We tune and sell ready-to-fly camera aircraft to freestyle pilots and small film crews, and repair them after crashes.
We want a 3.5 inch freestyle FPV quadcopter of our own, built and serviced from our stock.

1. Volume: 150 a year.
2. Full thrust of 4.5 N a rotor in bursts of at least 1.5 s. The pack is our standard one: four cells, 14.8 V, 850 mAh, 105 g, XT30 plug.
3. At least 4 minutes of hover on a charge.
4. No more than 240 g without battery. With propellers on, it must fit a case pocket 250 mm wide, 210 mm long and 80 mm high.
5. It carries our digital video set:
   - a camera 20 mm wide, with two M2 holes 7 mm apart in each side;
   - a transmitter 33.5 mm square and 13 mm high, with M2 threads on a 25.5 mm square, giving off up to 9 W;
   - two antennas with 14 mm caps on 3.5 mm stalks.
6. The camera angle adjusts from 15 to 35 degrees up with a hand key. Seen from above, no propeller may come within 50 degrees of straight ahead, measured from the lens.
7. If the nose meets a flat wall, the lens must not touch it at any camera angle.
8. A 100 N push, up or down, at any one motor must do no damage.
9. Customers must be able to replace a broken motor support with hand keys and no soldering.
10. The control link is 2.4 GHz, with two antennas at least 80 mm apart. Loss of link stops the motors.
11. It is flown outdoors in the dry, up to 40 °C.
12. Build cost: 280 euros at most, without battery and video set.
13. The maker is a general contract shop with sheet cutting and bending, machining, several kinds of 3D printing and finishing. It buys in moulding, casting, rubber parts and electronics assembly.

# The design

## What the brief turns into

With its pack the aircraft weighs about 0.34 kg, or 3.3 N. Four rotors at 4.5 N give 18 N, over five times that. The hardest structural case is the 100 N push at one motor. Four minutes on 80% of 850 mAh allows a hover current of 0.68 Ah ÷ 0.0667 h = 10.2 A.

I measure x forward and y to the left from the midpoint between the motors, and z up from the ground.

## Where the rotors go

To keep the aircraft low, the propellers turn between the levels of the two decks. The discs must therefore pass beside the body, which is about 18 mm to each side at the transmitter's guards.

| Layout | Result | Verdict |
|---|---|---|
| Square, 96 mm between motors | Discs reach within 4 mm of the centre line, through the body | Fails |
| Square, 132 mm | 132 + 90 = 222 mm long, against 210 | Fails |
| Wide, 132 mm across and 96 mm fore and aft | Discs 6 mm apart and 21 mm from the centre line | Chosen |

The wide layout also opens the view. From the lens, the nearest disc edge lies 63° off straight ahead at the steepest camera angle.

## Rotor drive

- **Need:** 4.5 N through an 89.5 mm disc takes 77 W ideally (T^1.5/√(2ρA)), or about 140 W at an assumed 55% rotor efficiency. At 38,000 rpm that is 0.035 N m.
- **Motor:** I buy a direct-drive outrunner with an 18 × 4 mm stator, wound for 3,450 rpm/V. It gives 2.8 mN m an ampere, so it needs about 13 A. Its limits are 0.050 N m at 18 A peak and 0.022 N m steady, so full thrust is a burst rating.
- **Winding:** 3,450 rpm/V runs free at 51,000 rpm, which leaves room for losses. A 2,750 winding reaches only 40,700 free, which leaves 1 V at 38,000 for the losses in pack, leads and coils.
- **Supply:** four motors at 13 A draw over 50 A through a 30 A plug. The flight controller allows this for 2 s, then holds the sum to 30 A. A burst warms the contacts by an estimated 30 K; repeated bursts at 40 °C are still to be worked out, and may call for a forced pause.

Two 2 × 5 × 2.5 mm ball bearings carry each shaft. A clip below the lower bearing takes the thrust.

## Arms that come off

A single plate with arms cut in one piece saves screws, but one broken arm scraps it and means moving all the electronics. I use four identical arms, clamped under the bottom plate between two short plates of 2 mm 7075-T6, by two M2.5 screws each.

The weakest arm section is at the outer screw hole, 49.5 mm from the motor. There 6.9 × 3.2 mm remains: 100 × 49.5 ÷ 11.8 mm³ = 420 MPa.

| Arm material | Result |
|---|---|
| Phenolic laminate | Good for roughly 100 MPa; would need about 6.6 mm |
| Carbon laminate | Strong enough and lighter, but dearer |
| 7075-T6, 3.2 mm | Yields at about 460 MPa; about 7 g an arm; chosen |

## Decks that radio can live with

The rear receiver antenna lies on the bottom plate, its wire 0.6 mm above the surface. Carbon conducts and would detune it there. Phenolic laminate insulates, and it costs less, which the 280 euro aim needs. The price is stiffness and strength, as the check shows.

The decks stand 20 mm apart. The stack screws end 18 mm above the lower deck and the strap takes 1.2 mm under the upper one, which leaves 0.8 mm.

## Camera cage

Two 1.5 mm side plates stand 22.4 mm apart, each with a 1.2 mm printed flank between it and the camera. One screw a side is the pivot. A second, 7 mm above it, runs in an arc slot whose ends stop the tilt at 10° and 40°.

Friction holds the angle: two locking screws at an assumed 100 N, friction 0.15 and 7 mm radius give 0.21 N m. A 15 g camera 10 mm off the axis at 10 g needs 0.015 N m.

The lens reaches x = 70.3 at worst. The printed cheeks stand at 72.8 and the bottom plate's nose at 74.5.

## Materials and processes at 150 a year

| Pieces | Material | Process | What it asks of the shape |
|---|---|---|---|
| Top and bottom plates; camera plates | Phenolic laminate, 2 and 1.5 mm | Routed | Round inside corners; reliefs at tab slots |
| Arms; clamp plates | 7075-T6, 3.2 and 2 mm | Routed, tumbled, anodised | One flat outline for all four arms, one for both plates |
| Standoffs | 7075-T6 | Turned, tapped, anodised | Plain round bar |
| Feet, guards, bridge, cheeks, antenna mount | PA12 | Nylon powder printing | 1.2 mm least wall; 0.15 mm play; open ends for powder |
| Battery pad | Rubber, 1.5 mm | Laser-cut | Same windows as the top plate |
| Two circuit boards | FR4 | Board assembly house | 20 mm hole square |

Moulding the fittings would take eight tools. At an assumed 2,000 euros each, that is 107 euros an aircraft in the first year, so they are printed. A flexible elastomer would cushion better, but nylon holds the clips' 0.1 mm grip. Whether it stands the transmitter's heat will show in the 40 °C test.

## Boards, wires and antennas

The speed controller lies below the flight controller, both on silicone grommets. The receiver is on the flight controller, which saves a separate unit. Three wires run along each arm under a printed guard to pads on the board's long edges. Ties would have to be cut at every change of an arm, so the guard has four legs that snap 0.4 mm under the arm's edges and come off by hand. Bending a leg that far strains the nylon by about 1.5 × 1.2 × 0.4 ÷ 5.25² = 2.6%. The battery leads leave at the front right and run back under the strap.

The video harness is 9 mm longer than the straight way, so the transmitter can be plugged in before it is lowered. One receiver antenna clips on the camera bridge and the other sits in the tail.

## Assembly and service

1. Press the nuts into the bottom plate and fit the stack screws. Clamp the arms between their two plates, upside down on a pin jig, then add the standoffs.
2. Slide on the feet and screw on the motors.
3. Fit and solder the lower board, snap on the wire guards, then fit the upper board.
4. Add the camera cage, tail and video unit, each built beforehand.
5. Close with the top plate, pad and strap. Propellers go on last.

To change an arm, unclip its wire guard, remove four motor screws, lift the motor and slide off the foot. Then remove the arm's two clamp screws, slacken the other six and draw it out. The motor stays wired.

## Check against the brief

| Target | Verdict |
|---|---|
| 4.5 N a rotor for 1.5 s | To be tested; torque is there on paper, for 2 s |
| 4 min hover | To be tested; 0.68 Ah ÷ 9.7 A = 4.2 min at an estimated 8.9 A for the motors, at 0.34 kg, and 0.8 A for the electronics |
| 240 g | To be weighed on the first one; 232 g specified. That leaves out wires, solder and the parts on the boards, which may use up the last 8 g or take it over. They must be added up before release, and any excess cut from the printed fittings |
| 250 × 210 × 80 mm | Met: 222 × 188 × 73 mm |
| Video set | Fits; cooling to be tested, as the unit lies beside the propellers' air, not in it |
| Tilt 15 to 35° | Met: 10 to 40° |
| View 50° each side | Met: 63° at worst |
| Lens behind the nose | Met: 2.5 mm behind the cheeks |
| 100 N at a motor | Not shown yet; on paper there is little to spare. The arm sees 420 MPa. A clamp plate sees 400 N × 4.5 mm ÷ 4.4 mm³, about 400 MPa, if the load sits at its edge. Laminate would crack at a quarter of that; 7075-T6 yields at about 460 MPa. Still to be worked out before release: the holes' notches, screw preload, the plates' bending inboard of the outer screws, and the motor's bearings. If arms or clamp plates yield, they must be thicker. The metal pair costs about 15 g and 2 mm of height over a single laminate plate |
| Support changed with hand keys, no soldering | Met: the wire guard unclips by hand, the rest needs only hand keys, and the motor stays wired. The guards' hold in a crash is to be tested |
| Antennas 80 mm apart | Met: 110 mm |
| Loss of link stops motors | To be tested in firmware |
| 40 °C | To be tested with the transmitter running |
| 280 euros | Not costed; every part must be priced before release. Laminate decks, printed fittings and one arm for four corners serve it |

Full thrust at one rotor puts under 20 MPa into the laminate, so thrust alone should not crack it. In a crash the plates may crack before the arms bend. That would undo the quick repair, so it must be tried before release; if they do crack first, the bottom plate must be thicker.

Other weak spots:
- The motor screws hold by only 1.8 mm of thread.
- The heads of the clamp screws clear the ground by 1.9 mm.
- There is no fuse; pulling the plug isolates the battery. The buyer has yet to say whether that will do.

design.py (build123d, millimetres) builds the pieces and their assembly, and ends with product, the parts list, where each made piece names the folder of its shop programs. Its other words: bodies: what moves as one, the first standing still; joins: how the copies of a body hold; joints: a tree, each at 0 in the pose drawn; holds_by: the pair that keeps a setting, or hand, or load; stops: copies that meet at the end of a range; cables: drawn only; order: each copy with the way it comes from, and how far; show: about six seconds of the product at work; in_place: wound, tied or threaded where it sits; yearly: how many are made in a year; spec: the ratings, loads, sizes and flows of such a product; drives: what moves each axis; tools: tool points with their payload; balances: it walks, flies, swims or balances. Part 1 of 2:

FILE: design.py
"""3.5 inch freestyle FPV quadcopter. x forward, y to its left, z up, the soles of its feet at z = 0."""

from functools import cache
from math import ceil, cos, pi, radians, sin, sqrt, tan

from build123d import *


PLATE_T, ARM_T, CAGE_T, PAD_T = 2, 3.2, 1.5, 1.5
ARM_Z, POST_H = 5.3, 20
CLAMP_Z = ARM_Z - PLATE_T
ARM_TOP = ARM_Z + ARM_T
DECK_Z = ARM_TOP + PLATE_T  # a second clamp plate lies between the arms and the bottom plate
FLOOR_Z = DECK_Z + PLATE_T
TOP_Z = FLOOR_Z + POST_H
ROOF_Z = TOP_Z + PLATE_T
EDGE, LEAD_IN = 0.3, 0.4  # chamfers round the plates, and where one piece enters another
M2_CLEAR, M25_CLEAR, RELIEF_D = 2.2, 2.7, 1.2
POST_X, POST_Y, POST_D = 22, 12, 4.5  # the four standoffs on the arm roots
TAIL_X, TAIL_Y, NOSE_X, SLIM_D = -63.5, 8, 29.7, 3.5  # the three slim standoffs
TAP_DEPTH, PILOT = 7, {2: 1.6, 2.5: 2.05}
SINK = {2: 4, 2.5: 5}  # heads of DIN 7991
ARM_L, ARM_ANGLE, ARM_W, NUT_S = 60, 64.5, 9, 10.5
NUT_D, NUT_H, NUT_SHANK, NUT_SHANK_H = 5.5, 1.5, 4.2, 1.5  # broaching nut KF2-M2.5; its knurl, 4.7 over the teeth, cuts into the hole and is drawn smooth
MOTOR_PCD, SMALL_PCD, SHAFT_HOLE = 12, 9, 4.6  # M2 motor patterns
STACK, SMALL_STACK, VIDEO_PATTERN = 20, 16, 25.5  # M2 board patterns
VIDEO_X = -43  # middle of the video unit; the heads of its front screws pass behind the clamp plates and the rear arms
TOP_TAB_L, TOP_TAB_X, DECK_TAB_L, DECK_TABS_X, TAB_RELIEF = 5.5, 29.7, 4, (38, 49), 1.5
TAB_GRIP, TAB_PLAY = 0.06, 0.04  # the cage's tabs are a push fit along their slots, and close across them
CAGE_NIP = 0.1  # its shoulders stand above the standoffs, so the three front screws clamp it between the decks
SLOT_X, SLOT_Y, SLOT_L, SLOT_W = 9.9, 10.8, 16, 2  # strap slots
CHEVRON_TIPS = (-51, -38.5, -26, -7.5)
CHEVRON = [(-0.4, 0, 1), (5.2, 6.3, 1), (13.2, 6.3, 0.9), (7.2, 0, 1)]  # half outlines: x, y, corner radius
FRONT_WINDOWS = [[(5.2, 0, 1), (11.6, 7, 1), (13.6, 7, 0.9)], [(19.2, 4.7, 0.9), (21, 4.7, 0.9), (25.6, 0, 1)]]
TIE_HOLES_X, TIE_HOLE_Y, TIE_HOLE = (-66.6, -56.5), 2.9, (3.4, 2.4)
TOP_OUTLINE = [(-70.8, 0, 60), (-70.3, 6.5, 2), (-66.9, 8.5, 2), (-65.2, 11.3, 2.5), (-62.2, 11.3, 2), (-61, 10.8, 1.5), (-48, 13.3, 60), (-25, 14, 2), (-22, 15.3, 3), (-19, 13.9, 2),
               (8, 13.8, 60), (22, 15.3, 30), (36.8, 15.3, 4)]
PAD_OUTLINE = [(-56.2, 0, 2), (-48, 9.3, 2), (27.6, 9.3, 2)]
DECK_OUTLINE = [(-74.5, 10.5, 3), (-65, 11, 5), (-58.5, 16, 5), (-32, 16, 2), (-32, 23.7, 4), (-25, 27.3, 4), (-17, 16.5, 6), (17, 16.5, 6), (25, 27.3, 4), (32, 23.7, 4), (32, 15.3, 5),
                (53.5, 15.3, 1), (53.5, 9.7, 1), (70, 9.7, 2), (74.5, 4, 2)]
DECK_WINDOWS = [(VIDEO_X, 13, 13), (0, 10, 10), (47, 14, 12), (65.5, 13, 10)]  # x, length, width
CLAMP_OUTLINE = [(-22, 0, 8), (-26, 8, 8), (-32.5, 24, 4), (-24, 28, 4), (-16, 14.5, 6), (16, 14.5, 6), (24, 28, 4), (32.5, 24, 4), (26, 8, 8), (22, 0, 8)]
CLAMP_WINDOW, KEY_HOLE = 12, 4.2
ARM_ROOT = POST_Y / sin(radians(ARM_ANGLE)) - 0.15  # left and right roots stop just short of the centre line
ROOT_WINDOW = (-7, 7.5, 5)  # lightens the root behind its inner screw: middle, length, width
ARM_OUTLINE = [(-ARM_ROOT, 0, 1), (-ARM_ROOT + 4.8 / tan(radians(ARM_ANGLE)), 4.8, 1), (15, 4.8, 10), (18, ARM_W / 2, 10), (42, ARM_W / 2, 10), (47.5, 3.8, 6), (54.5, 7.8, 5), (64.5, 7.8, 5), (71.5, 2.5, 2)]

# Camera cage: outlines in x and z
CAMERA_W, CAMERA_H, CAMERA_BACK, CAMERA_FRONT, LENS_D, LENS_FACE = 20, 23.3, 7, 6, 18, 18.5
PIVOT_X, PIVOT_Z, LOCK_R = 50, 26.5, 7
TILT, TILT_MIN, TILT_MAX = 25, 10, 40
WALL = 1.2
CAGE_Y = CAMERA_W / 2 + WALL
CROSS = [(52, 45), (63.5, 16)]  # the two standoffs across the cage
CAGE_NOSE = [(49.5, 48.3, 5), (59, 47.6, 9), (68.6, 33.5, 20), (71.4, 21.3, 14), (67.5, FLOOR_Z, 5)]
CAGE_BACK_X, CAGE_STEP = 25.5, (37.3, 37)
CAGE_WINDOWS = [((55.5, 29), (61.5, 31.8), 3.6), ((53, 18.5), (62.5, 23), 3.6), ((31.5, 19), (31.5, 26.5), 5)]
CHEEK_X, CHEEK_BAND, CHEEK_LIP, CHEEK_W, EAR_D = 53.7, 2.1, 1.6, 4, 6.8
BRIDGE_BAR = [(48.8, 41.9, 0), (53.6, 41.9, 1.5), (56, 43.9, 1.5), (56, 48, 3), (48.8, 48, 0)]  # sloped below, to clear the lens at full tilt
BRIDGE_RAIL, RAIL_W = [(36.4, 37.6, 0.5), (42, 37.6, 2), (50, 42.5, 0), (50, 47.8, 0), (48.8, 47.8, 0), (36.4, 42, 1)], 2
BRIDGE_FLANK = [(41.5, 39, 0), (41.5, 30, 3), (46.5, 22.8, 3), (53.3, 22.8, 3), (53.3, 44, 0), (50, 44, 0)]
CLIP_JAW, CLIP_SLIT, CLIP_RISE = 9, 0.6, 5  # a slit frees the upper jaw of each rail: length, width, angle to the dipole's stem
CLIP_GRIP, CLIP_BARB = 0.1, 0.45  # how far the wire lifts the jaw in its seat, and on its way in
LEDGE_Y, TEE_PLAY = 6, 0.1  # the tee lies on two ledges, between side stops
CUP_WASHER_D, CUP_WASHER_T, CUP_WASHER_FLOOR = 6, 1.4, 0.7

# Motor 1804, 12 slots and 14 poles; heights from its mounting face
BELL_D, SEAT_Z, SEAT_D, SKIRT_Z, RIM_Z, SPOKE_PAIRS = 23, 11.2, 9, 2.6, 8.2, 5
BASE_T, BASE_D, BASE_LEG, TUBE_D, TUBE_H = 2.2, 16, 4, 6.4, 8.5
STATOR_D, STATOR_H, STATOR_Z, TEETH, POLES, AIR_GAP, MAGNET_T = 18, 4, 3.5, 12, 14, 0.2, 1.2  # N52H magnets, laminations of 0.2
SHAFT_D, STUB_D, BEARING_D, BEARING_H, BEARING_Z = 2, 1.5, 5, 2.5, (1.4, 6)
CLIP_Z, CLIP_T = 0.6, 0.4
SLEEVE_FROM, SLEEVE_TO, SLEEVE_W, SLEEVE_H = 42.3, 52, 5.8, 2.2

# Propeller 3.5 x 2.0, T-mount
PROP_D, PROP_PITCH, BLADES, HUB_D, HUB_H, PROP_PCD = 89.5, 50.8, 3, 13, 5, 5
BLADE_Z, BLADE_DROP, BLADE_TAIL, CAMBER = 2.3, 3.3, 0.2, 0.05  # mean height, greatest fall along a chord, trailing edge, camber
BLADE = [(4, 4.2, -4.6, 2.4), (6.5, 4.1, -4.9, 1.8), (9, 4.4, -5.5, 1.5), (12, 4.9, -6.2, 1.3), (17, 5.3, -6, 1.1), (23, 5.4, -5, 0.9), (30, 4.9, -4.2, 0.75), (36, 3.6, -3.8, 0.6),
         (40.5, 2, -3.6, 0.45), (43, 0.5, -3.5, 0.35), (PROP_D / 2 - 0.1, -1.4, -3.2, 0.25)]  # radius, leading edge, trailing edge, thickness; the root flares into the hub
AEROFOIL = [(0.02, 0.39), (0.1, 0.78), (0.3, 1), (0.6, 0.76), (1, 0)]  # share of the chord, share of the thickness
# name: fore or aft, left or right, sense seen from above, angle of a blade, angle of the screws from it
ROTORS = {"front left": (1, 1, 1, 47.5, 0), "front right": (1, -1, -1, 89.5, 90), "rear right": (-1, -1, 1, 325.5, 90), "rear left": (-1, 1, -1, 294.5, 90)}

# On the arms, measured from the standoff
GUARD_FROM, GUARD_L, GUARD_BASE, GUARD_TOP, GUARD_H, WIRE_D = 23, 18.8, 8.3, 6.4, 3.1, 1.5  # it starts where the wires begin to climb over the plates
GUARD_LEG, GUARD_BITE = 4, 0.4  # length of each leg along the arm, and how far it hooks under the edge
FOOT_OUTLINE = [(48, 6, 0.5), (54, 9.7, 5), (65, 9.7, 6), (76, 3.4, 4)]
FOOT_PLAY, FOOT_BEVEL, FOOT_MOUTH, FOOT_KEY = 0.15, 2, 53.5, 4  # where its walls begin; holes for the motor screws' heads
FOOT_HOLLOW, FOOT_FLOOR = 15, 2  # the sole is hollow under the motor
LIP_PLAY = 0.25  # between the arm and the foot's lips

# Board stack
BOARD_T, STACK_HOLE, GROMMET_D, M2_NUT_H = 1.6, 3, 4.6, 1.6
SHORT_LIP, TALL_LIP = 2.4, 3  # the grommets' tall lips face each other, and keep the boards' parts 1.5 apart
GROMMET_H = SHORT_LIP + BOARD_T + TALL_LIP
GROMMET_Z = FLOOR_Z + M2_NUT_H
ESC_Z = GROMMET_Z + SHORT_LIP
FC_Z = GROMMET_Z + GROMMET_H + TALL_LIP
ESC_HALF, ESC_EDGE, FC_L, FC_W = 18, 17.5, 30, 32
ESC_OUTLINE = [(-ESC_HALF, ESC_EDGE, 2), (ESC_HALF, ESC_EDGE, 2), (ESC_HALF, 9, 1), (26.5, 9, 2)]
PHASE_PADS_X, PHASE_PAD_Y, PHASE_HOLE = (2, 6, 10.3), 15.9, 1
PLUS_PAD, MINUS_PAD, LEAD_HOLE, LEAD_D = (19.6, -6.7), (19.6, -1), 2.6, 2.8
CAPACITOR_AT, CAPACITOR_D, CAPACITOR_H, CAPACITOR_PITCH = (22.4, 4.9), 8, 11.5, 3.5
SH_DEPTH, SH_H, SH_PLUG, SH_INSET = 4.3, 2.9, 2, 0.7  # JST SH side-entry sockets
USB_W, USB_H, USB_L = 8.9, 3.2, 7.3  # USB-C receptacle
UFL_AT = [(3.2, 13.7), (-3.2, 13.7)]  # U.FL sockets
HARNESS_D, HARNESS_BEND = 0.8, 2.4

# Video unit and tail
VIDEO_SIZE, VIDEO_H, VIDEO_LIFT, VIDEO_USB_Z = 33.5, 13, 2, 9.5
VIDEO_Z = FLOOR_Z + VIDEO_LIFT
VIDEO_UFL, VIDEO_PLUG_Z, VIDEO_COAX = (-4.5, 8.5), 2.5, (-5.4, 10)  # antenna sockets on its top; harness and camera sockets in its front
# The video guard's inner rear corner is rounded, and passes the antenna mount's boss
VIDEO_GUARD = [(-61.5, 10.4, 1.5), (-61.5, 18.2, 0.6), (-24.3, 18.2, 1), (-19.5, 13.4, 0), (-24.3, 8.6, 0), (-24.3, 7, 0), (-34.2, 7, 0), (-34.2, 10.4, 0)]
VIDEO_GUARD_H, VIDEO_WINDOW, VIDEO_SILL = 17, (-51.7, -34.2), 8
PRINT_PLAY = 0.15
ANTENNA_ROOT, ANTENNA_RISE, ANTENNA_SPREAD = (-72.5, 7.2, 29.5), 62, 39.5
STEM_D, STEM_L, STEM_SUNK, CUP_D, CUP_L = 6.6, 28, 6, 17.3, 12.5
STEM_ROOT_D, STEM_FLARE = 7.6, 9
CAP_D, CAP_TOP = 14, 46.5
STALK_D, CUP_FLOOR = 3.5, 2.5
GRIP_RINGS, GRIP_D = (14, 24), 2.9  # two rings in each stem bite 0.3 into the stalk's soft sleeve
MOUNT_BLOCK, MOUNT_TOP = [(-75.5, 7.5, 2.5), (-66, 9.5, 2), (-62, 9.5, 0)], 29
MOUNT_BASE, MOUNT_BASE_H = [(-74.5, 10.5, 1), (-63.5, 10.5, 0)], 4.5
MOUNT_ROOM = (-70.5, 9.2, 13)  # where the leads turn to the video unit: back wall, width, height
DIPOLE_SPAN, DIPOLE_D, TEE_W, TEE_T, TEE_BAR, TEE_STEM = 54, 1.6, 14.5, 2.8, 3.6, 6.5
TEE_BACK, REAR_GRIP = -1, 0.08  # the tee's back, from the wire's axis; the rear wire is a push fit in its groove
FRONT_DIPOLE, FRONT_DIPOLE_RISE, REAR_DIPOLE_X = (38.5, 39.8), 20, -71

# Strap and battery plug
STRAP_W, STRAP_T = 15, 1.2
BUCKLE_Y, BUCKLE_Z, BUCKLE, BUCKLE_BAR = 19.2, 46, (22, 11.2), 2.6
PLUG_AT, PLUG_ANGLE, XT30 = (-29.5, 6.5), -15, (8.5, 10.2, 5.2)
PLUG_COVER = (7, 12, 6)


def rounded(points):
    """A polygon of (x, y, corner radius)."""
    with BuildSketch() as shape:
        Polygon(*[p[:2] for p in points], align=None)
        for x, y, radius in points:
            if radius:
                fillet(shape.vertices().sort_by_distance((x, y, 0))[0], radius)
    return shape.sketch


def both_sides(half):
    """An outline that is symmetric about the x axis, from its left half."""
    return rounded(half + [(x, -y, r) for x, y, r in reversed(half) if y])


def square(pitch, x=0):
    return [(x + a * pitch / 2, b * pitch / 2) for a, b in ((1, 1), (1, -1), (-1, -1), (-1, 1))]


def side_plane(y):
    """A plane for outlines in x and z; it extrudes toward -y."""
    return Plane.XZ.offset(-y)


def arm_place(fore, left):
    """Origin under the arm's standoff on the floor, x out along the arm."""
    return Location((fore * POST_X, left * POST_Y, 0), (0, 0, left * (90 - fore * (90 - ARM_ANGLE))))


def at(place, x=0, y=0, z=0):
    return tuple((place * Location((x, y, z))).position)


ARMS = [arm_place(fore, left) for fore, left, *_ in ROTORS.values()]
POSTS = [at(arm)[:2] for arm in ARMS]
NUTS = [at(arm, NUT_S)[:2] for arm in ARMS]
SLIM_POSTS = [(TAIL_X, TAIL_Y), (TAIL_X, -TAIL_Y), (NOSE_X, 0)]
MOTOR_SCREWS = [(MOTOR_PCD / 2 * cos(radians(a)), MOTOR_PCD / 2 * sin(radians(a))) for a in (45, 135, 225, 315)]
TOP_TAB = (TOP_TAB_X, TOP_TAB_L, TOP_Z + CAGE_NIP, ROOF_Z)  # x, length, root, tip
DECK_TABS = [(x, DECK_TAB_L, FLOOR_Z, DECK_Z) for x in DECK_TABS_X]
TAB_ROOTS = [(x + way * length / 2, root) for x, length, root, _ in [TOP_TAB, *DECK_TABS] for way in (-1, 1)]
TOP_SLOTS, DECK_SLOTS = [[(x, side * (CAGE_Y + CAGE_T / 2), length - TAB_GRIP, CAGE_T + TAB_PLAY) for x, length, *_ in tabs for side in (1, -1)] for tabs in ([TOP_TAB], DECK_TABS)]


def tab_slots(slots):
    """Slots of (x, y, length, width); a relief across each end leaves that end flat."""
    with BuildSketch() as shape:
        for x, y, length, width in slots:
            with Locations((x, y)):
                Rectangle(length - TAB_RELIEF, width)
                with GridLocations(length - TAB_RELIEF, 0, 2, 1):
                    SlotCenterToCenter(width, TAB_RELIEF, rotation=90)
    return shape.sketch


def lock_point(tilt):
    """Where the camera's locking screw stands at that tilt, in x and z."""
    return PIVOT_X - LOCK_R * sin(radians(tilt)), PIVOT_Z + LOCK_R * cos(radians(tilt))


# ---------------------------------------------------------------- frame plates

def vents():
    """The windows that the top plate and the pad share."""
    with BuildSketch() as shape:
        with Locations(*[(x, 0) for x in CHEVRON_TIPS]):
            add(both_sides(CHEVRON))
        for half in FRONT_WINDOWS:
            add(both_sides(half))
    return shape.sketch


def top_windows():
    with BuildSketch() as shape:
        add(vents())
        with GridLocations(2 * SLOT_X, 2 * SLOT_Y, 2, 2):
            RectangleRounded(SLOT_L, SLOT_W, 0.8)
        with Locations(*[(x, side * TIE_HOLE_Y) for x in TIE_HOLES_X for side in (1, -1)]):
            SlotOverall(*TIE_HOLE)
    return shape.sketch


def make_top_plate():
    with BuildPart() as plate:
        extrude(both_sides(TOP_OUTLINE), PLATE_T)
        chamfer(plate.edges().group_by(Axis.Z)[-1], EDGE)
        extrude(top_windows(), PLATE_T, mode=Mode.SUBTRACT)
        extrude(tab_slots(TOP_SLOTS), PLATE_T, mode=Mode.SUBTRACT)
        for places, clear, thread in ((POSTS, M25_CLEAR, 2.5), (SLIM_POSTS, M2_CLEAR, 2)):
            with Locations(*[(x, y, PLATE_T) for x, y in places]):
                CounterSinkHole(clear / 2, SINK[thread] / 2, counter_sink_angle=90)
    return plate.part


def deck_windows():
    with BuildSketch() as shape:
        for x, length, width in DECK_WINDOWS:
            with Locations((x, 0)):
                RectangleRounded(length, width, 2.5)
        for inner, outer in zip(square(SMALL_STACK), square(STACK)):
            SlotCenterPoint((Vector(inner) + Vector(outer)) / 2, outer, M2_CLEAR)
    return shape.sketch


DECK_HOLES = {M2_CLEAR: SLIM_POSTS + square(VIDEO_PATTERN) + square(VIDEO_PATTERN, VIDEO_X) + square(STACK, VIDEO_X), M25_CLEAR: POSTS, NUT_SHANK: NUTS}


def make_bottom_plate():
    with BuildPart() as plate:
        extrude(both_sides(DECK_OUTLINE), PLATE_T)
        chamfer(plate.edges().group_by(Axis.Z)[-1], EDGE)
        with BuildSketch():
            add(deck_windows())
            add(tab_slots(DECK_SLOTS))
            for d, places in DECK_HOLES.items():
                with Locations(*places):
                    Circle(d / 2)
        extrude(amount=PLATE_T, mode=Mode.SUBTRACT)
    return plate.part


def clamp_window():
    with BuildSketch() as shape:
        RectangleRounded(CLAMP_WINDOW, CLAMP_WINDOW, 3)
    return shape.sketch


CLAMP_HOLES = {M25_CLEAR: POSTS + NUTS, KEY_HOLE: square(STACK)}


def make_clamp_plate():
    with BuildPart() as plate:
        extrude(both_sides(CLAMP_OUTLINE), PLATE_T)
        chamfer(plate.edges().group_by(Axis.Z)[-1], EDGE)
        extrude(clamp_window(), PLATE_T, mode=Mode.SUBTRACT)
        for d, places in CLAMP_HOLES.items():
            with Locations(*places):
                Hole(d / 2)
    return plate.part


def motor_slots():
    with BuildSketch() as shape:
        with Locations((ARM_L, 0)):
            with PolarLocations((MOTOR_PCD + SMALL_PCD) / 4, 4, 45):
                SlotCenterToCenter((MOTOR_PCD - SMALL_PCD) / 2, M2_CLEAR)
    return shape.sketch


def root_window():
    with BuildSketch() as shape:
        with Locations((ROOT_WINDOW[0], 0)):
            SlotOverall(*ROOT_WINDOW[1:])
    return shape.sketch


ARM_HOLES = {M25_CLEAR: [(0, 0), (NUT_S, 0)], SHAFT_HOLE: [(ARM_L, 0)]}


def make_arm():
    with BuildPart() as arm:
        extrude(both_sides(ARM_OUTLINE), ARM_T)
        extrude(motor_slots(), ARM_T, mode=Mode.SUBTRACT)
        extrude(root_window(), ARM_T, mode=Mode.SUBTRACT)
        for d, places in ARM_HOLES.items():
            with Locations(*places):
                Hole(d / 2)
    return arm.part


def cage_outline(tabs=True):
    def tab(x, length, root, tip, way):
        first, last = x - way * length / 2, x + way * length / 2
        return [(first, root, 0), (first, tip, LEAD_IN), (last, tip, LEAD_IN), (last, root, 0)] if tabs else []

    shoulder = TOP_TAB[2]
    points = [(CAGE_BACK_X, FLOOR_Z, 0), (CAGE_BACK_X, shoulder, 0), *tab(*TOP_TAB, 1), (CAGE_STEP[0], shoulder, 0.8), (*CAGE_STEP, 1), *CAGE_NOSE]
    for deck_tab in reversed(DECK_TABS):
        points += tab(*deck_tab, -1)
    return rounded(points)


def tilt_slot():
    """The locking screw runs in this arc; its ends stop the tilt."""
    spare = (M2_CLEAR - 2) / 2 / LOCK_R * 180 / pi
    with BuildSketch() as shape:
        SlotArc(Edge.make_three_point_arc(lock_point(TILT_MIN + spare), lock_point(TILT), lock_point(TILT_MAX - spare)), M2_CLEAR)
    return shape.sketch


def cage_windows():
    with BuildSketch() as shape:
        add(tilt_slot())
        for a, b, width in CAGE_WINDOWS:
            SlotCenterPoint((Vector(a) + Vector(b)) / 2, b, width)
    return shape.sketch


CAGE_HOLES = {M2_CLEAR: CROSS + [(PIVOT_X, PIVOT_Z)], RELIEF_D: TAB_ROOTS}


def make_camera_plate():
    """Lies flat: its y is the aircraft's z."""
    with BuildPart() as plate:
        extrude(cage_outline(), CAGE_T)
        for x, length, _, tip in [TOP_TAB, *DECK_TABS]:  # both faces of each tab are bevelled
            with BuildSketch(Plane.YZ.offset(x)):
                with Locations((tip, 0), (tip, CAGE_T)):
                    RegularPolygon(LEAD_IN, 4)
            extrude(amount=length / 2 + 1, both=True, mode=Mode.SUBTRACT)
        extrude(cage_windows(), CAGE_T, mode=Mode.SUBTRACT)
        for d, places in CAGE_HOLES.items():
            with Locations(*places):
                Hole(d / 2)
    return plate.part


def make_battery_pad():
    with BuildPart() as pad:
        extrude(both_sides(PAD_OUTLINE), PAD_T)
        extrude(vents(), PAD_T, mode=Mode.SUBTRACT)
    return pad.part


def standoff(d, length, thread):
    with BuildPart() as post:
        Cylinder(d / 2, length, align=(Align.CENTER, Align.CENTER, Align.MIN))
        chamfer(post.edges().filter_by(GeomType.CIRCLE), EDGE)
        Hole(PILOT[thread] / 2)
        with Locations((0, 0, TAP_DEPTH / 2), (0, 0, length - TAP_DEPTH / 2)):
            Cylinder(thread / 2, TAP_DEPTH, mode=Mode.SUBTRACT)
    return post.part


ARM_STANDOFF, SLIM_STANDOFF, CROSS_STANDOFF = (POST_D, POST_H, 2.5), (SLIM_D, POST_H, 2), (SLIM_D, 2 * CAGE_Y, 2)


def make_arm_standoff():
    return standoff(*ARM_STANDOFF)


def make_slim_standoff():
    return standoff(*SLIM_STANDOFF)


def make_cross_standoff():
    return standoff(*CROSS_STANDOFF)


# ---------------------------------------------------------------- printed fittings

def grown(shape, by):
    with BuildSketch() as larger:
        add(shape)
        offset(amount=by)
    return larger.sketch


def post_bore(d, length):
    """For a standoff of that diameter, along z from 0, with a lead-in at both ends."""
    r = d / 2 + PRINT_PLAY
    return turned([(0, 0, 0), (r + LEAD_IN, 0, 0), (r, LEAD_IN, 0), (r, length - LEAD_IN, 0), (r + LEAD_IN, length, 0), (0, length, 0)])


@cache
def make_left_cheek():
    """A bumper round the camera plate's nose, with a lip and two ears on its outer face."""
    plate, outer = cage_outline(tabs=False), CAGE_Y - WALL + CHEEK_W
    with BuildSketch() as band:
        add(grown(plate, CHEEK_BAND))
        split(bisect_by=Plane.YZ.offset(CHEEK_X))
    with BuildPart() as cheek:
        with BuildSketch(side_plane(outer)):
            add(band.sketch)
            add(grown(plate, PRINT_PLAY), mode=Mode.SUBTRACT)
        extrude(amount=CHEEK_W)
        with BuildSketch(side_plane(outer)):
            add(band.sketch)
            add(grown(rounded([(CAGE_BACK_X, FLOOR_Z, 0), (CAGE_BACK_X, CAGE_NOSE[0][1], 0), *CAGE_NOSE]), -CHEEK_LIP), mode=Mode.SUBTRACT)
            with Locations(*CROSS):
                Circle(EAR_D / 2)
                Circle(M2_CLEAR / 2, mode=Mode.SUBTRACT)
        extrude(amount=outer - CAGE_Y - CAGE_T)
    return cheek.part


def make_right_cheek():
    with BuildPart() as cheek:
        add(mirror(make_left_cheek(), Plane.XZ, mode=Mode.PRIVATE))
    return cheek.part


def dipole_plane(y):
    """Origin on the front dipole's wire, x along its stem; it extrudes toward -y."""
    return side_plane(y) * Location(FRONT_DIPOLE, FRONT_DIPOLE_RISE)


def dipole_clip():
    """Seat, flared mouth and slit: the wire slides in over a flat lower jaw, and lifts the barb of the long upper one."""
    r = DIPOLE_D / 2
    with BuildSketch() as shape:
        Circle(r)
        with Locations((0, -CLIP_GRIP)):
            Circle(r, mode=Mode.INTERSECT)
        Polygon((0, r - CLIP_BARB), (-r, r - CLIP_BARB), (-4 * r, 2.3 * r), (-4 * r, -1.7 * r), (-r, -r), (0, -r), align=None)
        with Locations(Location((r / 4, r / 2), CLIP_RISE)):
            SlotOverall(CLIP_JAW, CLIP_SLIT, align=(Align.MIN, Align.CENTER))
    return shape.sketch


def make_camera_bridge():
    """A crossbar on the upper standoff, two rails that clip the front dipole, and two flanks that the camera's screws squeeze."""
    with BuildPart() as bridge:
        with BuildSketch(side_plane(CAGE_Y)):
            add(rounded(BRIDGE_RAIL))
        extrude(amount=CAGE_Y)
        with BuildSketch():
            with Locations((BRIDGE_BAR[0][0], 0)):
                RectangleRounded(PIVOT_X, 2 * (CAGE_Y - RAIL_W), RAIL_W, align=(Align.MAX, Align.CENTER))
        extrude(amount=PIVOT_X, mode=Mode.SUBTRACT)
        with BuildSketch(side_plane(CAGE_Y)):
            add(rounded(BRIDGE_FLANK))
        extrude(amount=WALL)
        for inner, top in ((LEDGE_Y, -TEE_T / 2), (TEE_W / 2 + TEE_PLAY, -DIPOLE_D / 2)):  # ledge, side stop
            with BuildSketch(dipole_plane(CAGE_Y)):
                low, front = -TEE_T / 2 - WALL, TEE_BACK + TEE_BAR
                Polygon((TEE_BACK - LEAD_IN, low), (front, low), (front, top), (TEE_BACK, top), (TEE_BACK - LEAD_IN, top - LEAD_IN), align=None)
            extrude(amount=CAGE_Y - inner)
        mirror(about=Plane.XZ)
        with BuildSketch(Plane.XZ):
            add(rounded(BRIDGE_BAR))
            add(cage_outline(tabs=False), mode=Mode.INTERSECT)
        extrude(amount=CAGE_Y, both=True)
        with BuildSketch(Plane.XZ):
            with Locations((PIVOT_X, PIVOT_Z)):
                Circle(M2_CLEAR / 2)
            add(grown(tilt_slot(), 0.2))
        extrude(amount=CAGE_Y, both=True, mode=Mode.SUBTRACT)
        with BuildSketch(dipole_plane(CAGE_Y)):
            add(dipole_clip())
        extrude(amount=RAIL_W, mode=Mode.SUBTRACT)
        with BuildSketch(dipole_plane(-CAGE_Y)):
            add(dipole_clip())
        extrude(amount=-RAIL_W, mode=Mode.SUBTRACT)
        with Locations(across(CROSS[0], -1, -CAGE_Y)):
            add(post_bore(SLIM_D, 2 * CAGE_Y), mode=Mode.SUBTRACT)
    return bridge.part


@cache
def make_left_video_guard():
    """Slides over the video unit's side; its eye sits on the rear arm standoff."""
    with BuildPart() as guard:
        with BuildSketch():
            add(rounded(VIDEO_GUARD))
            with Locations((-POST_X, POST_Y)):
                Circle(POST_D / 2 + PRINT_PLAY + WALL)
        extrude(amount=VIDEO_GUARD_H)
        with Locations((-POST_X, POST_Y)):
            add(post_bore(POST_D, VIDEO_GUARD_H), mode=Mode.SUBTRACT)
        with Locations(Location((VIDEO_X, VIDEO_GUARD[1][1], VIDEO_GUARD_H), (45, 0, 0))):
            Box(2 * VIDEO_SIZE, 1, 1, mode=Mode.SUBTRACT)  # bevel along the top edge
        with Locations((VIDEO_X, 0, VIDEO_LIFT)):
            Box(VIDEO_SIZE + 2 * PRINT_PLAY, VIDEO_SIZE + 2 * PRINT_PLAY, VIDEO_H + PRINT_PLAY, align=(Align.CENTER, Align.CENTER, Align.MIN), mode=Mode.SUBTRACT)
        with Locations((VIDEO_WINDOW[0], 0, VIDEO_SILL)):
            Box(VIDEO_WINDOW[1] - VIDEO_WINDOW[0], VIDEO_SIZE, VIDEO_GUARD_H, align=Align.MIN, mode=Mode.SUBTRACT)
        with BuildSketch():
            with Locations(*square(VIDEO_PATTERN, VIDEO_X)):
                Circle(M2_CLEAR / 2)
        extrude(amount=VIDEO_LIFT, mode=Mode.SUBTRACT)
    return guard.part


def make_right_video_guard():
    with BuildPart() as guard:
        add(mirror(make_left_video_guard(), Plane.XZ, mode=Mode.PRIVATE))
    return guard.part


def antenna_plane(left):
    """Origin at the root of a stem, z along it."""
    rise, spread = radians(ANTENNA_RISE), radians(ANTENNA_SPREAD)
    x, y, z = ANTENNA_ROOT
    return Plane((x, left * y, z), x_dir=(sin(spread), left * cos(spread), 0), z_dir=(-cos(rise) * cos(spread), left * cos(rise) * sin(spread), sin(rise)))


def turned(profile):
    """A solid of revolution about z, from (radius, z, corner radius)."""
    with BuildPart() as body:
        with BuildSketch(Plane.XZ):
            add(rounded(profile))
        revolve(axis=Axis.Z)
    return body.part


def tee_outline():
    """The moulded centre of a dipole; its lead leaves along x."""
    return both_sides([(TEE_BACK, TEE_W / 2, 0.5), (TEE_BACK + TEE_BAR, TEE_W / 2, 0.8), (TEE_BACK + TEE_BAR, 2.2, 1.5), (TEE_STEM, 1.5, 0.6)])


def make_antenna_mount():
    rim, seat, way = STEM_L + CUP_L, CAP_D / 2 + PRINT_PLAY, STALK_D / 2 + PRINT_PLAY
    rings = [point for z in GRIP_RINGS for point in ((way, z - 0.5, 0), (GRIP_D / 2, z, 0), (GRIP_D / 2, z + 0.5, 0), (way, z + 2, 0))]
    stem = turned([(0, -STEM_SUNK, 0), (STEM_D / 2, -STEM_SUNK, 0), (STEM_ROOT_D / 2, 0, 0), (STEM_D / 2, STEM_FLARE, 0), (STEM_D / 2, STEM_L - 0.6, 0),
                   (CUP_D / 2, STEM_L + 1.6, 3.5), (CUP_D / 2, rim, 0.6), (0, rim, 0)])
    bore = turned([(0, -2 * STEM_SUNK, 0), (way, -2 * STEM_SUNK, 0), *rings, (way, STEM_L + CUP_FLOOR, 0), (seat, STEM_L + CUP_FLOOR, 1.5),
                   (seat, rim - 0.4, 0), (seat + 0.4, rim, 0), (0, rim, 0)])
    stems = [antenna_plane(left).location for left in (1, -1)]
    with BuildPart() as mount:
        with BuildSketch(Plane.XY.offset(FLOOR_Z)):
            add(both_sides(MOUNT_BLOCK))
        extrude(amount=MOUNT_TOP - FLOOR_Z)
        fillet(mount.edges().group_by(Axis.Z)[-1].group_by(Axis.X)[0], 1.5)
        with BuildSketch(Plane.XY.offset(FLOOR_Z)):
            add(both_sides(MOUNT_BASE))
        extrude(amount=MOUNT_BASE_H)
        with Locations(*[(x, y, FLOOR_Z + POST_H / 2) for x, y in SLIM_POSTS[:2]]):
            Cylinder(SLIM_D / 2 + PRINT_PLAY + WALL, POST_H)
        with Locations(*stems):
            add(stem)
            add(bore, mode=Mode.SUBTRACT)
        with Locations(*[(x, y, FLOOR_Z) for x, y in SLIM_POSTS[:2]]):
            add(post_bore(SLIM_D, POST_H), mode=Mode.SUBTRACT)
        back, width, height = MOUNT_ROOM
        with Locations((back, 0, FLOOR_Z)):
            Box(-back, width, height, align=(Align.MIN, Align.CENTER, Align.MIN), mode=Mode.SUBTRACT)
        with BuildSketch(Plane.XY.offset(FLOOR_Z)):  # the rear dipole is pushed in from below, and the bottom plate shuts it in
            with Locations((REAR_DIPOLE_X, 0)):
                add(grown(tee_outline(), PRINT_PLAY))
        extrude(amount=TEE_T, mode=Mode.SUBTRACT)
        with BuildSketch(Plane.XZ):
            half, roof = (DIPOLE_D - REAR_GRIP) / 2, (TEE_T + DIPOLE_D) / 2 + PRINT_PLAY
            with Locations((REAR_DIPOLE_X, FLOOR_Z)):
                Polygon((half + LEAD_IN, 0), (half, LEAD_IN), (half, roof), (-half, roof), (-half, LEAD_IN), (-half - LEAD_IN, 0), align=None)
        extrude(amount=DIPOLE_SPAN / 2, both=True, mode=Mode.SUBTRACT)
    return mount.part


def make_wire_guard():
    """Its four legs hang from the roof and snap under the arm's edges; a fingernail frees them."""
    channel, land = 3 * WIRE_D + 0.5, 0.6
    inner, hook, roof = ARM_W / 2 + PRINT_PLAY, -ARM_T - PRINT_PLAY, GUARD_H - WALL
    tip, outer = ARM_W / 2 - GUARD_BITE, inner + WALL
    leg = [(channel / 2, roof), (inner, roof), (inner, hook), (tip, hook), (tip, hook - 0.3), (inner, hook - WALL), (outer, hook - WALL), (outer, GUARD_H), (channel / 2, GUARD_H)]
    with BuildPart() as guard:
        with BuildSketch(Plane.YZ):
            Polygon((GUARD_BASE / 2, 0), (GUARD_BASE / 2, land), (GUARD_TOP / 2, GUARD_H), (-GUARD_TOP / 2, GUARD_H), (-GUARD_BASE / 2, land), (-GUARD_BASE / 2, 0), align=None)
            Polygon((channel / 2 + 0.4, 0), (channel / 2 - 0.2, GUARD_H - WALL), (0.2 - channel / 2, GUARD_H - WALL), (-0.4 - channel / 2, 0), align=None, mode=Mode.SUBTRACT)
        extrude(amount=GUARD_L)
        for x in (0, GUARD_L - GUARD_LEG):
            with BuildSketch(Plane.YZ.offset(x)):
                for way in (1, -1):
                    Polygon(*[(way * y, z) for y, z in leg[::way]], align=None)
            extrude(amount=GUARD_LEG)
    return guard.part


def make_foot():
    """A skid that slides over the arm's tip, in the arm's coordinates. Its lips hook over the arm and locate the motor's base; the motor's screws bear on the arm itself, and their heads key the foot."""
    pad, nest = max(y for _, y, _ in ARM_OUTLINE) + FOOT_PLAY, MOTOR_SCREWS[0][0] + BASE_LEG / 2 + FOOT_PLAY
    slot = ARM_T + LIP_PLAY
    top = ARM_Z + slot + WALL
    with BuildPart() as foot:
        extrude(both_sides(FOOT_OUTLINE), top)
        chamfer(foot.edges().group_by(Axis.Z)[-1], LEAD_IN)
        sole = foot.edges().group_by(Axis.Z)[0]
        chamfer(sole, 0.4)
        with BuildSketch(Plane.XZ):  # the sole rises toward the arm and toward the tip
            heel, toe = FOOT_OUTLINE[0][0], FOOT_OUTLINE[-1][0]
            Polygon((heel, 0), (heel + 1.5 * FOOT_BEVEL, 0), (heel, 1.5 * FOOT_BEVEL), align=None)
            Polygon((toe - 2 * FOOT_BEVEL, 0), (toe, 0), (toe, 2 * FOOT_BEVEL), align=None)
        extrude(amount=BELL_D, both=True, mode=Mode.SUBTRACT)
        with BuildSketch(Plane.XZ):  # the heel lies under the arm, and the mouth flares
            Polygon((heel, ARM_Z - LEAD_IN), (heel + 1, ARM_Z), (FOOT_MOUTH, ARM_Z), (FOOT_MOUTH, top), (heel, top), align=None)
        extrude(amount=BELL_D, both=True, mode=Mode.SUBTRACT)
        with BuildSketch(Plane.XY.offset(ARM_Z)):
            add(grown(both_sides(ARM_OUTLINE), FOOT_PLAY))
            with Locations((ARM_L, 0)):
                Rectangle(ARM_L, 2 * pad, align=(Align.MAX, Align.CENTER))
        extrude(amount=slot, mode=Mode.SUBTRACT)
        for x, grow in ((FOOT_MOUTH, LEAD_IN), (FOOT_MOUTH + 1, 0)):
            with BuildSketch(Plane.YZ.offset(x)):
                with Locations((0, ARM_Z)):
                    Rectangle(2 * (pad + grow), slot + grow, align=(Align.CENTER, Align.MIN))
        loft(mode=Mode.SUBTRACT)
        for z, grow in ((top - WALL, 0), (top - LEAD_IN, 0), (top, LEAD_IN)):
            with BuildSketch(Plane.XY.offset(z)):
                with Locations((ARM_L + nest + grow, 0)):
                    RectangleRounded(BELL_D, 2 * (nest + grow), BASE_LEG / 2 + grow, align=(Align.MAX, Align.CENTER))
        loft(ruled=True, mode=Mode.SUBTRACT)
        floor = Plane((ARM_L, 0, ARM_Z - FOOT_FLOOR), x_dir=(1, 0, 0), z_dir=(0, 0, -1))
        with BuildSketch(floor):
            RectangleRounded(FOOT_HOLLOW, FOOT_HOLLOW, FOOT_KEY)
        extrude(amount=ARM_Z, mode=Mode.SUBTRACT)
        with Locations(floor):
            Hole(SHAFT_HOLE / 2)
            with Locations(*MOTOR_SCREWS):
                CounterSinkHole(FOOT_KEY / 2, FOOT_KEY / 2 + LEAD_IN, FOOT_FLOOR, counter_sink_angle=90)
    return foot.part


# ---------------------------------------------------------------- bought: propellers

def blade_line(row, sense, share, lift=0):
    """A point of a blade's mean line, share of the chord behind the leading edge."""
    r, lead, trail, _ = row
    chord = lead - trail
    drop = min(chord * PROP_PITCH / (2 * pi * r), BLADE_DROP)
    return Vector(r, sense * (lead - share * chord), BLADE_Z + drop * (0.5 - share) + 4 * CAMBER * chord * share * (1 - share) + lift)


def blade_section(row, sense):
    """A cambered aerofoil with a round nose and a thin trailing edge."""
    upper, lower = [[blade_line(row, sense, s, way * (f * (row[3] - 0.3 * BLADE_TAIL) + s * BLADE_TAIL) / 2) for s, f in AEROFOIL] for way in (1, -1)]
    steps = [sqrt(s) for s, _ in AEROFOIL]
    skin = Edge.make_spline([*upper[::-1], blade_line(row, sense, 0), *lower], parameters=[*(1 - s for s in steps[::-1]), 1, *(1 + s for s in steps)])
    return Face(Wire([skin, Edge.make_line(lower[-1], upper[-1])]))


def propeller(sense):
    """Three blades on a solid hub; sense 1 turns anticlockwise seen from above, -1 clockwise."""
    with BuildPart() as blade:
        loft([blade_section(row, sense) for row in BLADE])
    with BuildPart() as prop:
        add(turned([(0, 0, 0), (HUB_D / 2, 0, 0), (HUB_D / 2, HUB_H, 0.3), (0, HUB_H, 0)]), rotation=(0, 0, 180 / BLADES))
        with PolarLocations(0, BLADES):
            add(blade.part)
        with Locations(down(0, 0, 0)):
            CounterSinkHole(STUB_D / 2 + 0.02, STUB_D / 2 + 0.3, counter_sink_angle=90)
        with PolarLocations(PROP_PCD / 2, 4):
            Hole(1.05)
    return prop.part


def make_anticlockwise_propeller():
    return propeller(1)


def make_clockwise_propeller():
    return propeller(-1)


# ---------------------------------------------------------------- boards

def make_speed_controller():
    with BuildPart() as board:
        extrude(both_sides(ESC_OUTLINE), BOARD_T)
        with Locations(*square(STACK)):
            Hole(STACK_HOLE / 2)
        with Locations(PLUS_PAD, MINUS_PAD):
            Hole(LEAD_HOLE / 2)
        with Locations(*[(fore * x, left * PHASE_PAD_Y) for fore, left, *_ in ROTORS.values() for x in PHASE_PADS_X]):
            Hole(PHASE_HOLE / 2)
        with Locations(CAPACITOR_AT):
            with GridLocations(CAPACITOR_PITCH, 0, 2, 1):
                Hole(0.4)
    return board.part


def make_flight_controller():
    with BuildPart() as board:
        with BuildSketch():
            RectangleRounded(FC_L, FC_W, 2)
            with Locations(*square(STACK)):
                Circle(STACK_HOLE / 2, mode=Mode.SUBTRACT)
        extrude(amount=BOARD_T)
    return board.part


# ---------------------------------------------------------------- bought: motor

def ring(outer, inner, z, height):
    with BuildPart() as body:
        with BuildSketch(Plane.XY.offset(z)):
            Circle(outer / 2)
            Circle(inner / 2, mode=Mode.SUBTRACT)
        extrude(amount=height)
    return body.part


def make_motor_base():
    with BuildPart() as base:
        with BuildSketch():
            Circle(TUBE_D / 2 + 1.2)
            with PolarLocations(0, 2, 45, 180):
                SlotOverall(BASE_D, BASE_LEG)
            with Locations(*MOTOR_SCREWS):
                Circle(1, mode=Mode.SUBTRACT)
        extrude(amount=BASE_T)
        add(turned([(0, 0, 0), (TUBE_D / 2 + 0.3, 0, 0), (TUBE_D / 2 + 0.3, STATOR_Z, 0), (TUBE_D / 2, STATOR_Z, 0), (TUBE_D / 2, TUBE_H, 0), (0, TUBE_H, 0)]))
        Hole(BEARING_D / 2 - 0.4)
        with Locations((0, 0, BEARING_Z[0] + BEARING_H)):
            Cylinder(BEARING_D / 2, TUBE_H, align=(Align.CENTER, Align.CENTER, Align.MAX), mode=Mode.SUBTRACT)
        with Locations((0, 0, BEARING_Z[1])):
            Cylinder(BEARING_D / 2, TUBE_H, align=(Align.CENTER, Align.CENTER, Align.MIN), mode=Mode.SUBTRACT)
    return base.part


YOKE_R, TOOTH_W, COIL_R = 4.3, 1.8, 8.1


def make_motor_stator():
    with BuildPart() as core:
        with BuildSketch(Plane.XY.offset(STATOR_Z)):
            Circle(STATOR_D / 2)
            Circle(COIL_R + 0.3, mode=Mode.SUBTRACT)
            with PolarLocations(STATOR_D / 2, TEETH, 180 / TEETH):
                Rectangle(2, 1, mode=Mode.SUBTRACT)
            with PolarLocations((YOKE_R + COIL_R) / 2, TEETH):
                Rectangle(COIL_R - YOKE_R + 1, TOOTH_W)
            Circle(YOKE_R)
            Circle(TUBE_D / 2, mode=Mode.SUBTRACT)
        extrude(amount=STATOR_H)
    return core.part


def make_motor_winding():
    """Twelve coils of nine turns, and the ring of wire that links them under the core."""
    turn = 0.8
    with BuildPart() as coil:
        for r, width in ((YOKE_R + 0.2, TOOTH_W + 0.5), (COIL_R, TOOTH_W + 2.2)):
            with BuildSketch(Plane((r, 0, STATOR_Z + STATOR_H / 2), x_dir=(0, 1, 0), z_dir=(1, 0, 0))):
                RectangleRounded(width, STATOR_H + 2 * turn, width * 0.3)
        loft()
        with Locations((0, 0, STATOR_Z + STATOR_H / 2)):
            Box(STATOR_D, TOOTH_W, STATOR_H, mode=Mode.SUBTRACT)
    with BuildPart() as winding:
        add(ring(2 * YOKE_R + 1.6, 2 * YOKE_R - 0.6, STATOR_Z - turn - 0.2, turn))
        with PolarLocations(0, TEETH):
            add(coil.part)
    return winding.part


def make_bearing_outer_ring():
    """With its two shields."""
    r, h = BEARING_D / 2, BEARING_H
    return turned([(r, 0, 0), (r, h, 0), (r - 0.4, h, 0), (r - 0.4, h - 0.15, 0), (1.55, h - 0.15, 0), (1.55, h - 0.35, 0), (r - 0.4, h - 0.35, 0), (r - 0.4, 0.35, 0), (1.55, 0.35, 0), (1.55, 0.15, 0),
                   (r - 0.4, 0.15, 0), (r - 0.4, 0, 0)])


def make_bearing_inner_ring():
    """With its caged balls."""
    with BuildPart() as inner:
        add(ring(2.9, SHAFT_D, 0, BEARING_H))
        with Locations((0, 0, BEARING_H / 2)):
            with PolarLocations(1.67, 7):
                Sphere(0.4, rotation=(0, 0, 180))
    return inner.part


MAGNET_R = STATOR_D / 2 + AIR_GAP
MAGNET_Z, MAGNET_H = STATOR_Z - 0.25, STATOR_H + 0.5


def make_motor_magnet():
    with BuildPart() as magnet:
        with BuildSketch(Plane.XZ):
            with Locations((MAGNET_R, MAGNET_Z)):
                Rectangle(MAGNET_T, MAGNET_H, align=Align.MIN)
        revolve(axis=Axis.Z, revolution_arc=0.8 * 360 / POLES)
    return magnet.part


def make_motor_flux_ring():
    return ring(BELL_D, 2 * (MAGNET_R + MAGNET_T), SKIRT_Z, MAGNET_Z + MAGNET_H - SKIRT_Z)


def make_motor_bell():
    low, r = MAGNET_Z + MAGNET_H, BELL_D / 2
    crown = turned([(SHAFT_D / 2, TUBE_H, 0), (1.4, TUBE_H, 0), (1.4, TUBE_H + 0.3, 0), (r - 3, TUBE_H + 0.1, 0), (r - 1.2, low + 0.4, 0), (r - 1.2, low, 0), (r, low, 0), (r, RIM_Z + 0.3, 0),
                    (r - 1, RIM_Z + 1.2, 0), (SEAT_D / 2, SEAT_Z - 0.7, 0), (SEAT_D / 2, SEAT_Z, 0), (SHAFT_D / 2, SEAT_Z, 0)])
    with BuildPart() as bell:
        add(crown)
        with BuildSketch():
            Circle(r - 1.3)
            Circle(SEAT_D / 2 + 0.8, mode=Mode.SUBTRACT)
            for way in (1, -1):  # five pairs of spokes, each a V
                with PolarLocations(SEAT_D / 2, SPOKE_PAIRS):
                    Rectangle(r, 1.1, way * 26, align=(Align.MIN, Align.CENTER), mode=Mode.SUBTRACT)
        extrude(amount=SEAT_Z, mode=Mode.SUBTRACT)
        with PolarLocations(PROP_PCD / 2, 4):
            Hole(1)
    return bell.part


def make_motor_shaft():
    r, top = SHAFT_D / 2, SEAT_Z + HUB_H - 1
    return turned([(0, 0.2, 0), (r, 0.2, 0), (r, CLIP_Z - 0.05, 0), (0.75, CLIP_Z - 0.05, 0), (0.75, CLIP_Z + CLIP_T, 0), (r, CLIP_Z + CLIP_T, 0), (r, SEAT_Z, 0), (STUB_D / 2, SEAT_Z, 0),
                   (STUB_D / 2, top - 0.3, 0), (STUB_D / 2 - 0.3, top, 0), (0, top, 0)])


def make_motor_washer():
    return ring(3.2, SHAFT_D, CLIP_Z + CLIP_T, BEARING_Z[0] - CLIP_Z - CLIP_T)


def make_motor_clip():
    with BuildPart() as clip:
        add(ring(4, 1.5, CLIP_Z, CLIP_T))
        with Locations((1.5, 0, CLIP_Z)):
            Box(3, 1.25, 1, mode=Mode.SUBTRACT)
    return clip.part


def make_lead_sleeve():
    """Shrink tube over the motor's three wires."""
    with BuildPart() as sleeve:
        with BuildSketch(Plane.YZ):
            with Locations((0, SLEEVE_H / 2)):
                SlotOverall(SLEEVE_W, SLEEVE_H)
                SlotOverall(SLEEVE_W - 0.6, SLEEVE_H - 0.6, mode=Mode.SUBTRACT)
        extrude(amount=SLEEVE_TO - SLEEVE_FROM)
    return sleeve.part


# ---------------------------------------------------------------- bought: video, radio and supply

CAMERA_THREAD = 2.5  # depth of thread in the side holes, which go 0.5 deeper


def make_camera():
    """Origin on the tilt axis, x along the line of sight."""
    with BuildPart() as camera:
        with BuildSketch(Plane.YZ.offset(-CAMERA_BACK)):
            RectangleRounded(CAMERA_W, CAMERA_H, 3)
        extrude(amount=CAMERA_BACK + CAMERA_FRONT)
        fillet(camera.edges().group_by(Axis.X)[0] + camera.edges().group_by(Axis.X)[-1], 2)
        r = LENS_D / 2
        add(turned([(0, CAMERA_FRONT, 0), (r - 1.5, CAMERA_FRONT, 0), (r - 1.5, CAMERA_FRONT + 1.5, 0), (r, CAMERA_FRONT + 3, 0), (r, LENS_FACE, 0.8), (r - 1.5, LENS_FACE, 0),
                    (r - 1.5, LENS_FACE - 1.5, 0), (0, LENS_FACE - 1.5, 0)]), rotation=(0, 90, 0))
        for side in (1, -1):
            with Locations(Plane((0, side * CAMERA_W / 2, 0), x_dir=(0, 0, 1), z_dir=(0, side, 0))):
                with Locations((0, 0), (LOCK_R, 0)):
                    Hole(1, CAMERA_THREAD + 0.5)
    return camera.part


def make_camera_lens():
    r = LENS_D / 2 - 1.5
    with BuildPart() as lens:
        with BuildSketch():
            with BuildLine():
                Polyline((LENS_FACE + 0.6, 0), (LENS_FACE - 1.5, 0), (LENS_FACE - 1.5, r), (LENS_FACE - 0.6, r))
                TangentArc((LENS_FACE + 0.6, 0), (LENS_FACE - 0.6, r), tangent=(0, 1))
            make_face()
        revolve(axis=Axis.X)
    return lens.part


VIDEO_THREAD = 4.5

def make_video_unit():
    half = VIDEO_SIZE / 2
    with BuildPart() as unit:
        with BuildSketch():
            RectangleRounded(VIDEO_SIZE, VIDEO_SIZE, 2.5)
        extrude(amount=VIDEO_H)
        chamfer(unit.edges().group_by(Axis.Z)[-1], 0.6)
        with Locations((0, 0, VIDEO_H)):
            with GridLocations(VIDEO_SIZE - 7, 2.2, 2, 8):
                Box(8, 1.2, 2.4, mode=Mode.SUBTRACT)  # cooling grooves
        with BuildSketch(Plane.XZ.offset(half)):
            with Locations((0, VIDEO_USB_Z)):
                SlotOverall(USB_W, USB_H)
                Rectangle(USB_W - 2.2, 0.7, mode=Mode.SUBTRACT)
            with Locations((0, VIDEO_USB_Z - 2.7)):
                Rectangle(11.5, 1.2)  # card slot, above the guard's sill
        extrude(amount=-6, mode=Mode.SUBTRACT)
        with Locations(*[(VIDEO_UFL[0], side * VIDEO_UFL[1], VIDEO_H - 1) for side in (1, -1)]):  # U.FL sockets in wells, with the antennas' plugs on
            Cylinder(2.2, 1, align=(Align.CENTER, Align.CENTER, Align.MIN), mode=Mode.SUBTRACT)
            add(make_antenna_socket())
        with BuildSketch(Plane.YZ.offset(half)):  # the six-way socket and the camera's, with their plugs in
            with Locations((0, VIDEO_PLUG_Z)):
                Rectangle(8, SH_H)
                Rectangle(7, SH_H - 0.6, mode=Mode.SUBTRACT)
            with Locations(VIDEO_COAX):
                Rectangle(8, SH_H)
                Rectangle(7, SH_H - 0.6, mode=Mode.SUBTRACT)
        extrude(amount=-SH_PLUG, mode=Mode.SUBTRACT)
        with Locations(*square(VIDEO_PATTERN)):
            Hole(1, VIDEO_THREAD)
    return unit.part


def make_video_antenna():
    """In the coordinates of its stem."""
    r, floor = CAP_D / 2, STEM_L + CUP_FLOOR
    with BuildPart() as antenna:
        add(turned([(0, floor, 0), (r, floor, 1.5), (r, STEM_L + CUP_L, 0), (r - 0.6, CAP_TOP - 0.7, 0.5), (r - 1.6, CAP_TOP, 0.5), (0, CAP_TOP, 0)]))
        with Locations((0, 0, CAP_TOP)):
            with PolarLocations(r - 0.7, 4, 20):
                Box(1.2, 1.4, 2.4, mode=Mode.SUBTRACT)  # notches in the cap's rim
    return antenna.part


def make_antenna_stalk():
    """The coaxial lead in its rubber sleeve."""
    r, top = STALK_D / 2, STEM_L + CUP_FLOOR
    return turned([(0, -STEM_SUNK, 0), (r - 0.6, -STEM_SUNK, 0), (r, 1.5 - STEM_SUNK, 0), (r, top, 0), (0, top, 0)])


def make_dipole():
    with BuildPart() as dipole:
        extrude(tee_outline(), TEE_T / 2, both=True)
        Cylinder(DIPOLE_D / 2, DIPOLE_SPAN, rotation=(90, 0, 0))
    return dipole.part


def make_battery_plug():
    """XT30 male; its mouth at x = 0 looks toward -x."""
    length, width, height = XT30
    with BuildPart() as plug:
        with BuildSketch(Plane.YZ):
            RectangleRounded(width, height, 1.6)
        extrude(amount=length)
        with BuildSketch(Plane.YZ):
            RectangleRounded(width - 1.4, height - 1.4, 1)
            with GridLocations(5, 0, 2, 1):
                Circle(1, mode=Mode.SUBTRACT)
        extrude(amount=length - 2.5, mode=Mode.SUBTRACT)
    return plug.part


def make_plug_cover():
    length, width, height = PLUG_COVER
    with BuildPart() as cover:
        with BuildSketch(Plane.YZ.offset(XT30[0] - 1.5)):
            RectangleRounded(width, height, 1.8)
        extrude(amount=length)
        with BuildSketch(Plane.YZ):
            RectangleRounded(*XT30[1:], 1.6)
        extrude(amount=XT30[0], mode=Mode.SUBTRACT)
        with BuildSketch(Plane.YZ):
            SlotOverall(5 + LEAD_D + 0.4, LEAD_D + 0.4)
        extrude(amount=XT30[0] + length, mode=Mode.SUBTRACT)
        with Locations((XT30[0] + 1.5, 0, 0)):
            with Locations((0, 0, height / 2), (0, 0, -height / 2)):
                with GridLocations(0, 1.6, 1, 5):
                    Box(length, 0.6, 0.4, align=(Align.MIN, Align.CENTER, Align.CENTER), mode=Mode.SUBTRACT)  # finger grip
    return cover.part


def make_capacitor():
    r = CAPACITOR_D / 2
    return turned([(0, 0, 0), (r, 0, 0.4), (r, 1.4, 0), (r - 0.4, 1.9, 0), (r, 2.4, 0), (r, CAPACITOR_H, 0.5), (0, CAPACITOR_H, 0)])


def harness_socket(ways):
    """A JST SH socket with its keyed plug in; the mouth at x = 0 looks toward -x."""
    with BuildPart() as socket:
        Box(SH_DEPTH, ways + 2, SH_H, align=(Align.MIN, Align.CENTER, Align.MIN))
        with Locations((0, 0, SH_H / 2)):
            Box(SH_PLUG, ways + 1, SH_H - 0.6, align=(Align.MAX, Align.CENTER, Align.CENTER))
        with Locations((-SH_PLUG, 0, SH_H / 2)):
            with GridLocations(0, 1, 1, ways):
                Box(1, 0.7, 0.9, mode=Mode.SUBTRACT)
    return socket.part


def make_stack_socket():
    return harness_socket(8)


def make_video_socket():
    return harness_socket(6)


def make_usb_socket():
    """The mouth at y = 0 looks toward -y."""
    with BuildPart() as socket:
        with BuildSketch(Plane.XZ):
            with Locations((0, USB_H / 2)):
                RectangleRounded(USB_W, USB_H, 1.3)
        extrude(amount=-USB_L)
        with BuildSketch(Plane.XZ):
            with Locations((0, USB_H / 2)):
                RectangleRounded(USB_W - 0.6, USB_H - 0.6, 1)
                Rectangle(USB_W - 2.2, 0.7, mode=Mode.SUBTRACT)
        extrude(amount=1 - USB_L, mode=Mode.SUBTRACT)
    return socket.part


def make_antenna_socket():
    """U.FL, with its plug on."""
    with BuildPart() as socket:
        Box(2.6, 2.6, 0.4, align=(Align.CENTER, Align.CENTER, Align.MIN))
        Cylinder(1.2, 2.4, align=(Align.CENTER, Align.CENTER, Align.MIN))
    return socket.part


def make_strap():
    """Sewn round the buckle's inner bar, through both slots, over the top, through the buckle and back on itself; outline in y and z."""
    t, bar = STRAP_T, BUCKLE_BAR / 2 + STRAP_T / 2 + 0.1
    inner, outer = [BUCKLE_Y + way * (BUCKLE[1] - BUCKLE_BAR) / 2 for way in (-1, 1)]
    under, crown = TOP_Z - t / 2, BUCKLE_Z + 5
    path = [(inner + bar, BUCKLE_Z - 1.5, 0), (inner + bar, BUCKLE_Z + bar, bar - 0.05), (inner - bar, BUCKLE_Z + bar, bar - 0.05), (inner - bar, BUCKLE_Z - 4, 4), (SLOT_Y, ROOF_Z + 3, 4), (SLOT_Y, under, 0.8),
            (-SLOT_Y, under, 0.8), (-SLOT_Y, ROOF_Z + 6.5, 1.5), (-18, ROOF_Z + 8.5, 2.5), (-17, crown - 1.5, 3.5), (0, crown, 40), (inner + 2, crown - 0.5, 3), (outer - bar, BUCKLE_Z + 2, 2),
            (outer - bar, BUCKLE_Z - bar, bar - 0.05), (outer + 5, BUCKLE_Z - bar, 2.5), (outer + 4, crown + 1, 4), (0, crown + t + 0.1, 45), (-17, crown + 0.3, 12), (-26.5, crown - 4.5, 0)]
    with BuildPart() as strap:
        with BuildSketch(Plane.YZ):
            with BuildLine():
                FilletPolyline([p[:2] for p in path], radius=[p[2] for p in path[1:-1]])
                offset(amount=t / 2)
            make_face()
        extrude(amount=STRAP_W / 2, both=True)
        with BuildSketch():  # the round tip
            with Locations((0, path[-1][0] + STRAP_W / 2)):
                Rectangle(2 * STRAP_W, STRAP_W, align=(Align.CENTER, Align.MAX))
                Circle(STRAP_W / 2 + 0.05, mode=Mode.SUBTRACT)
        extrude(amount=2 * crown, mode=Mode.SUBTRACT)
    return strap.part


def make_buckle():
    length, width = BUCKLE
    with BuildPart() as buckle:
        with BuildSketch():
            RectangleRounded(length, width, 3)
            RectangleRounded(STRAP_W + 1.6, width - 2 * BUCKLE_BAR, 0.8, mode=Mode.SUBTRACT)
        extrude(amount=BUCKLE_BAR / 2, both=True)
        fillet(buckle.edges().group_by(Axis.Z)[0] + buckle.edges().group_by(Axis.Z)[-1], 1.1)
    return buckle.part


# ---------------------------------------------------------------- bought: fasteners

def screw(head, d, length):
    """The origin lies on the face that bears on the work, or on the flat top of a sunk head; the shank points to -z."""
    r = d / 2
    shank = [(0, -length, 0), (r - 0.2, -length, 0), (r, 0.2 - length, 0)]
    crown, key = {"cap": ([(r, 0, 0), (0.95 * d, 0, 0), (0.95 * d, d, 0.2), (0, d, 0)], 0.75 * d),
                  "button": ([(r, 0, 0), (0.94 * d - 0.1 * (d < 2.5), 0, 0), (0.94 * d - 0.1 * (d < 2.5), 0.3 * d, 0.2 * d), (0.4 * d, 0.56 * d, 0), (0, 0.56 * d, 0)], 0.62 * d),
                  "sunk": ([(r, r - SINK[d] / 2, 0), (SINK[d] / 2, 0, 0), (0, 0, 0)], 0.62 * d)}[head]
    with BuildPart() as part:
        add(turned(shank + crown))
        with BuildSketch(Plane.XY.offset(crown[-1][1])):
            RegularPolygon(key / 2, 6, major_radius=False)
        extrude(amount=-0.4 * d, mode=Mode.SUBTRACT)
    return part.part


def nut(collar):
    with BuildPart() as part:
        with BuildSketch():
            RegularPolygon(2, 6, major_radius=False)
        extrude(amount=M2_NUT_H)
        if collar:
            Cylinder(1.9, M2_NUT_H + collar, align=(Align.CENTER, Align.CENTER, Align.MIN))
        Hole(1)
    return part.part
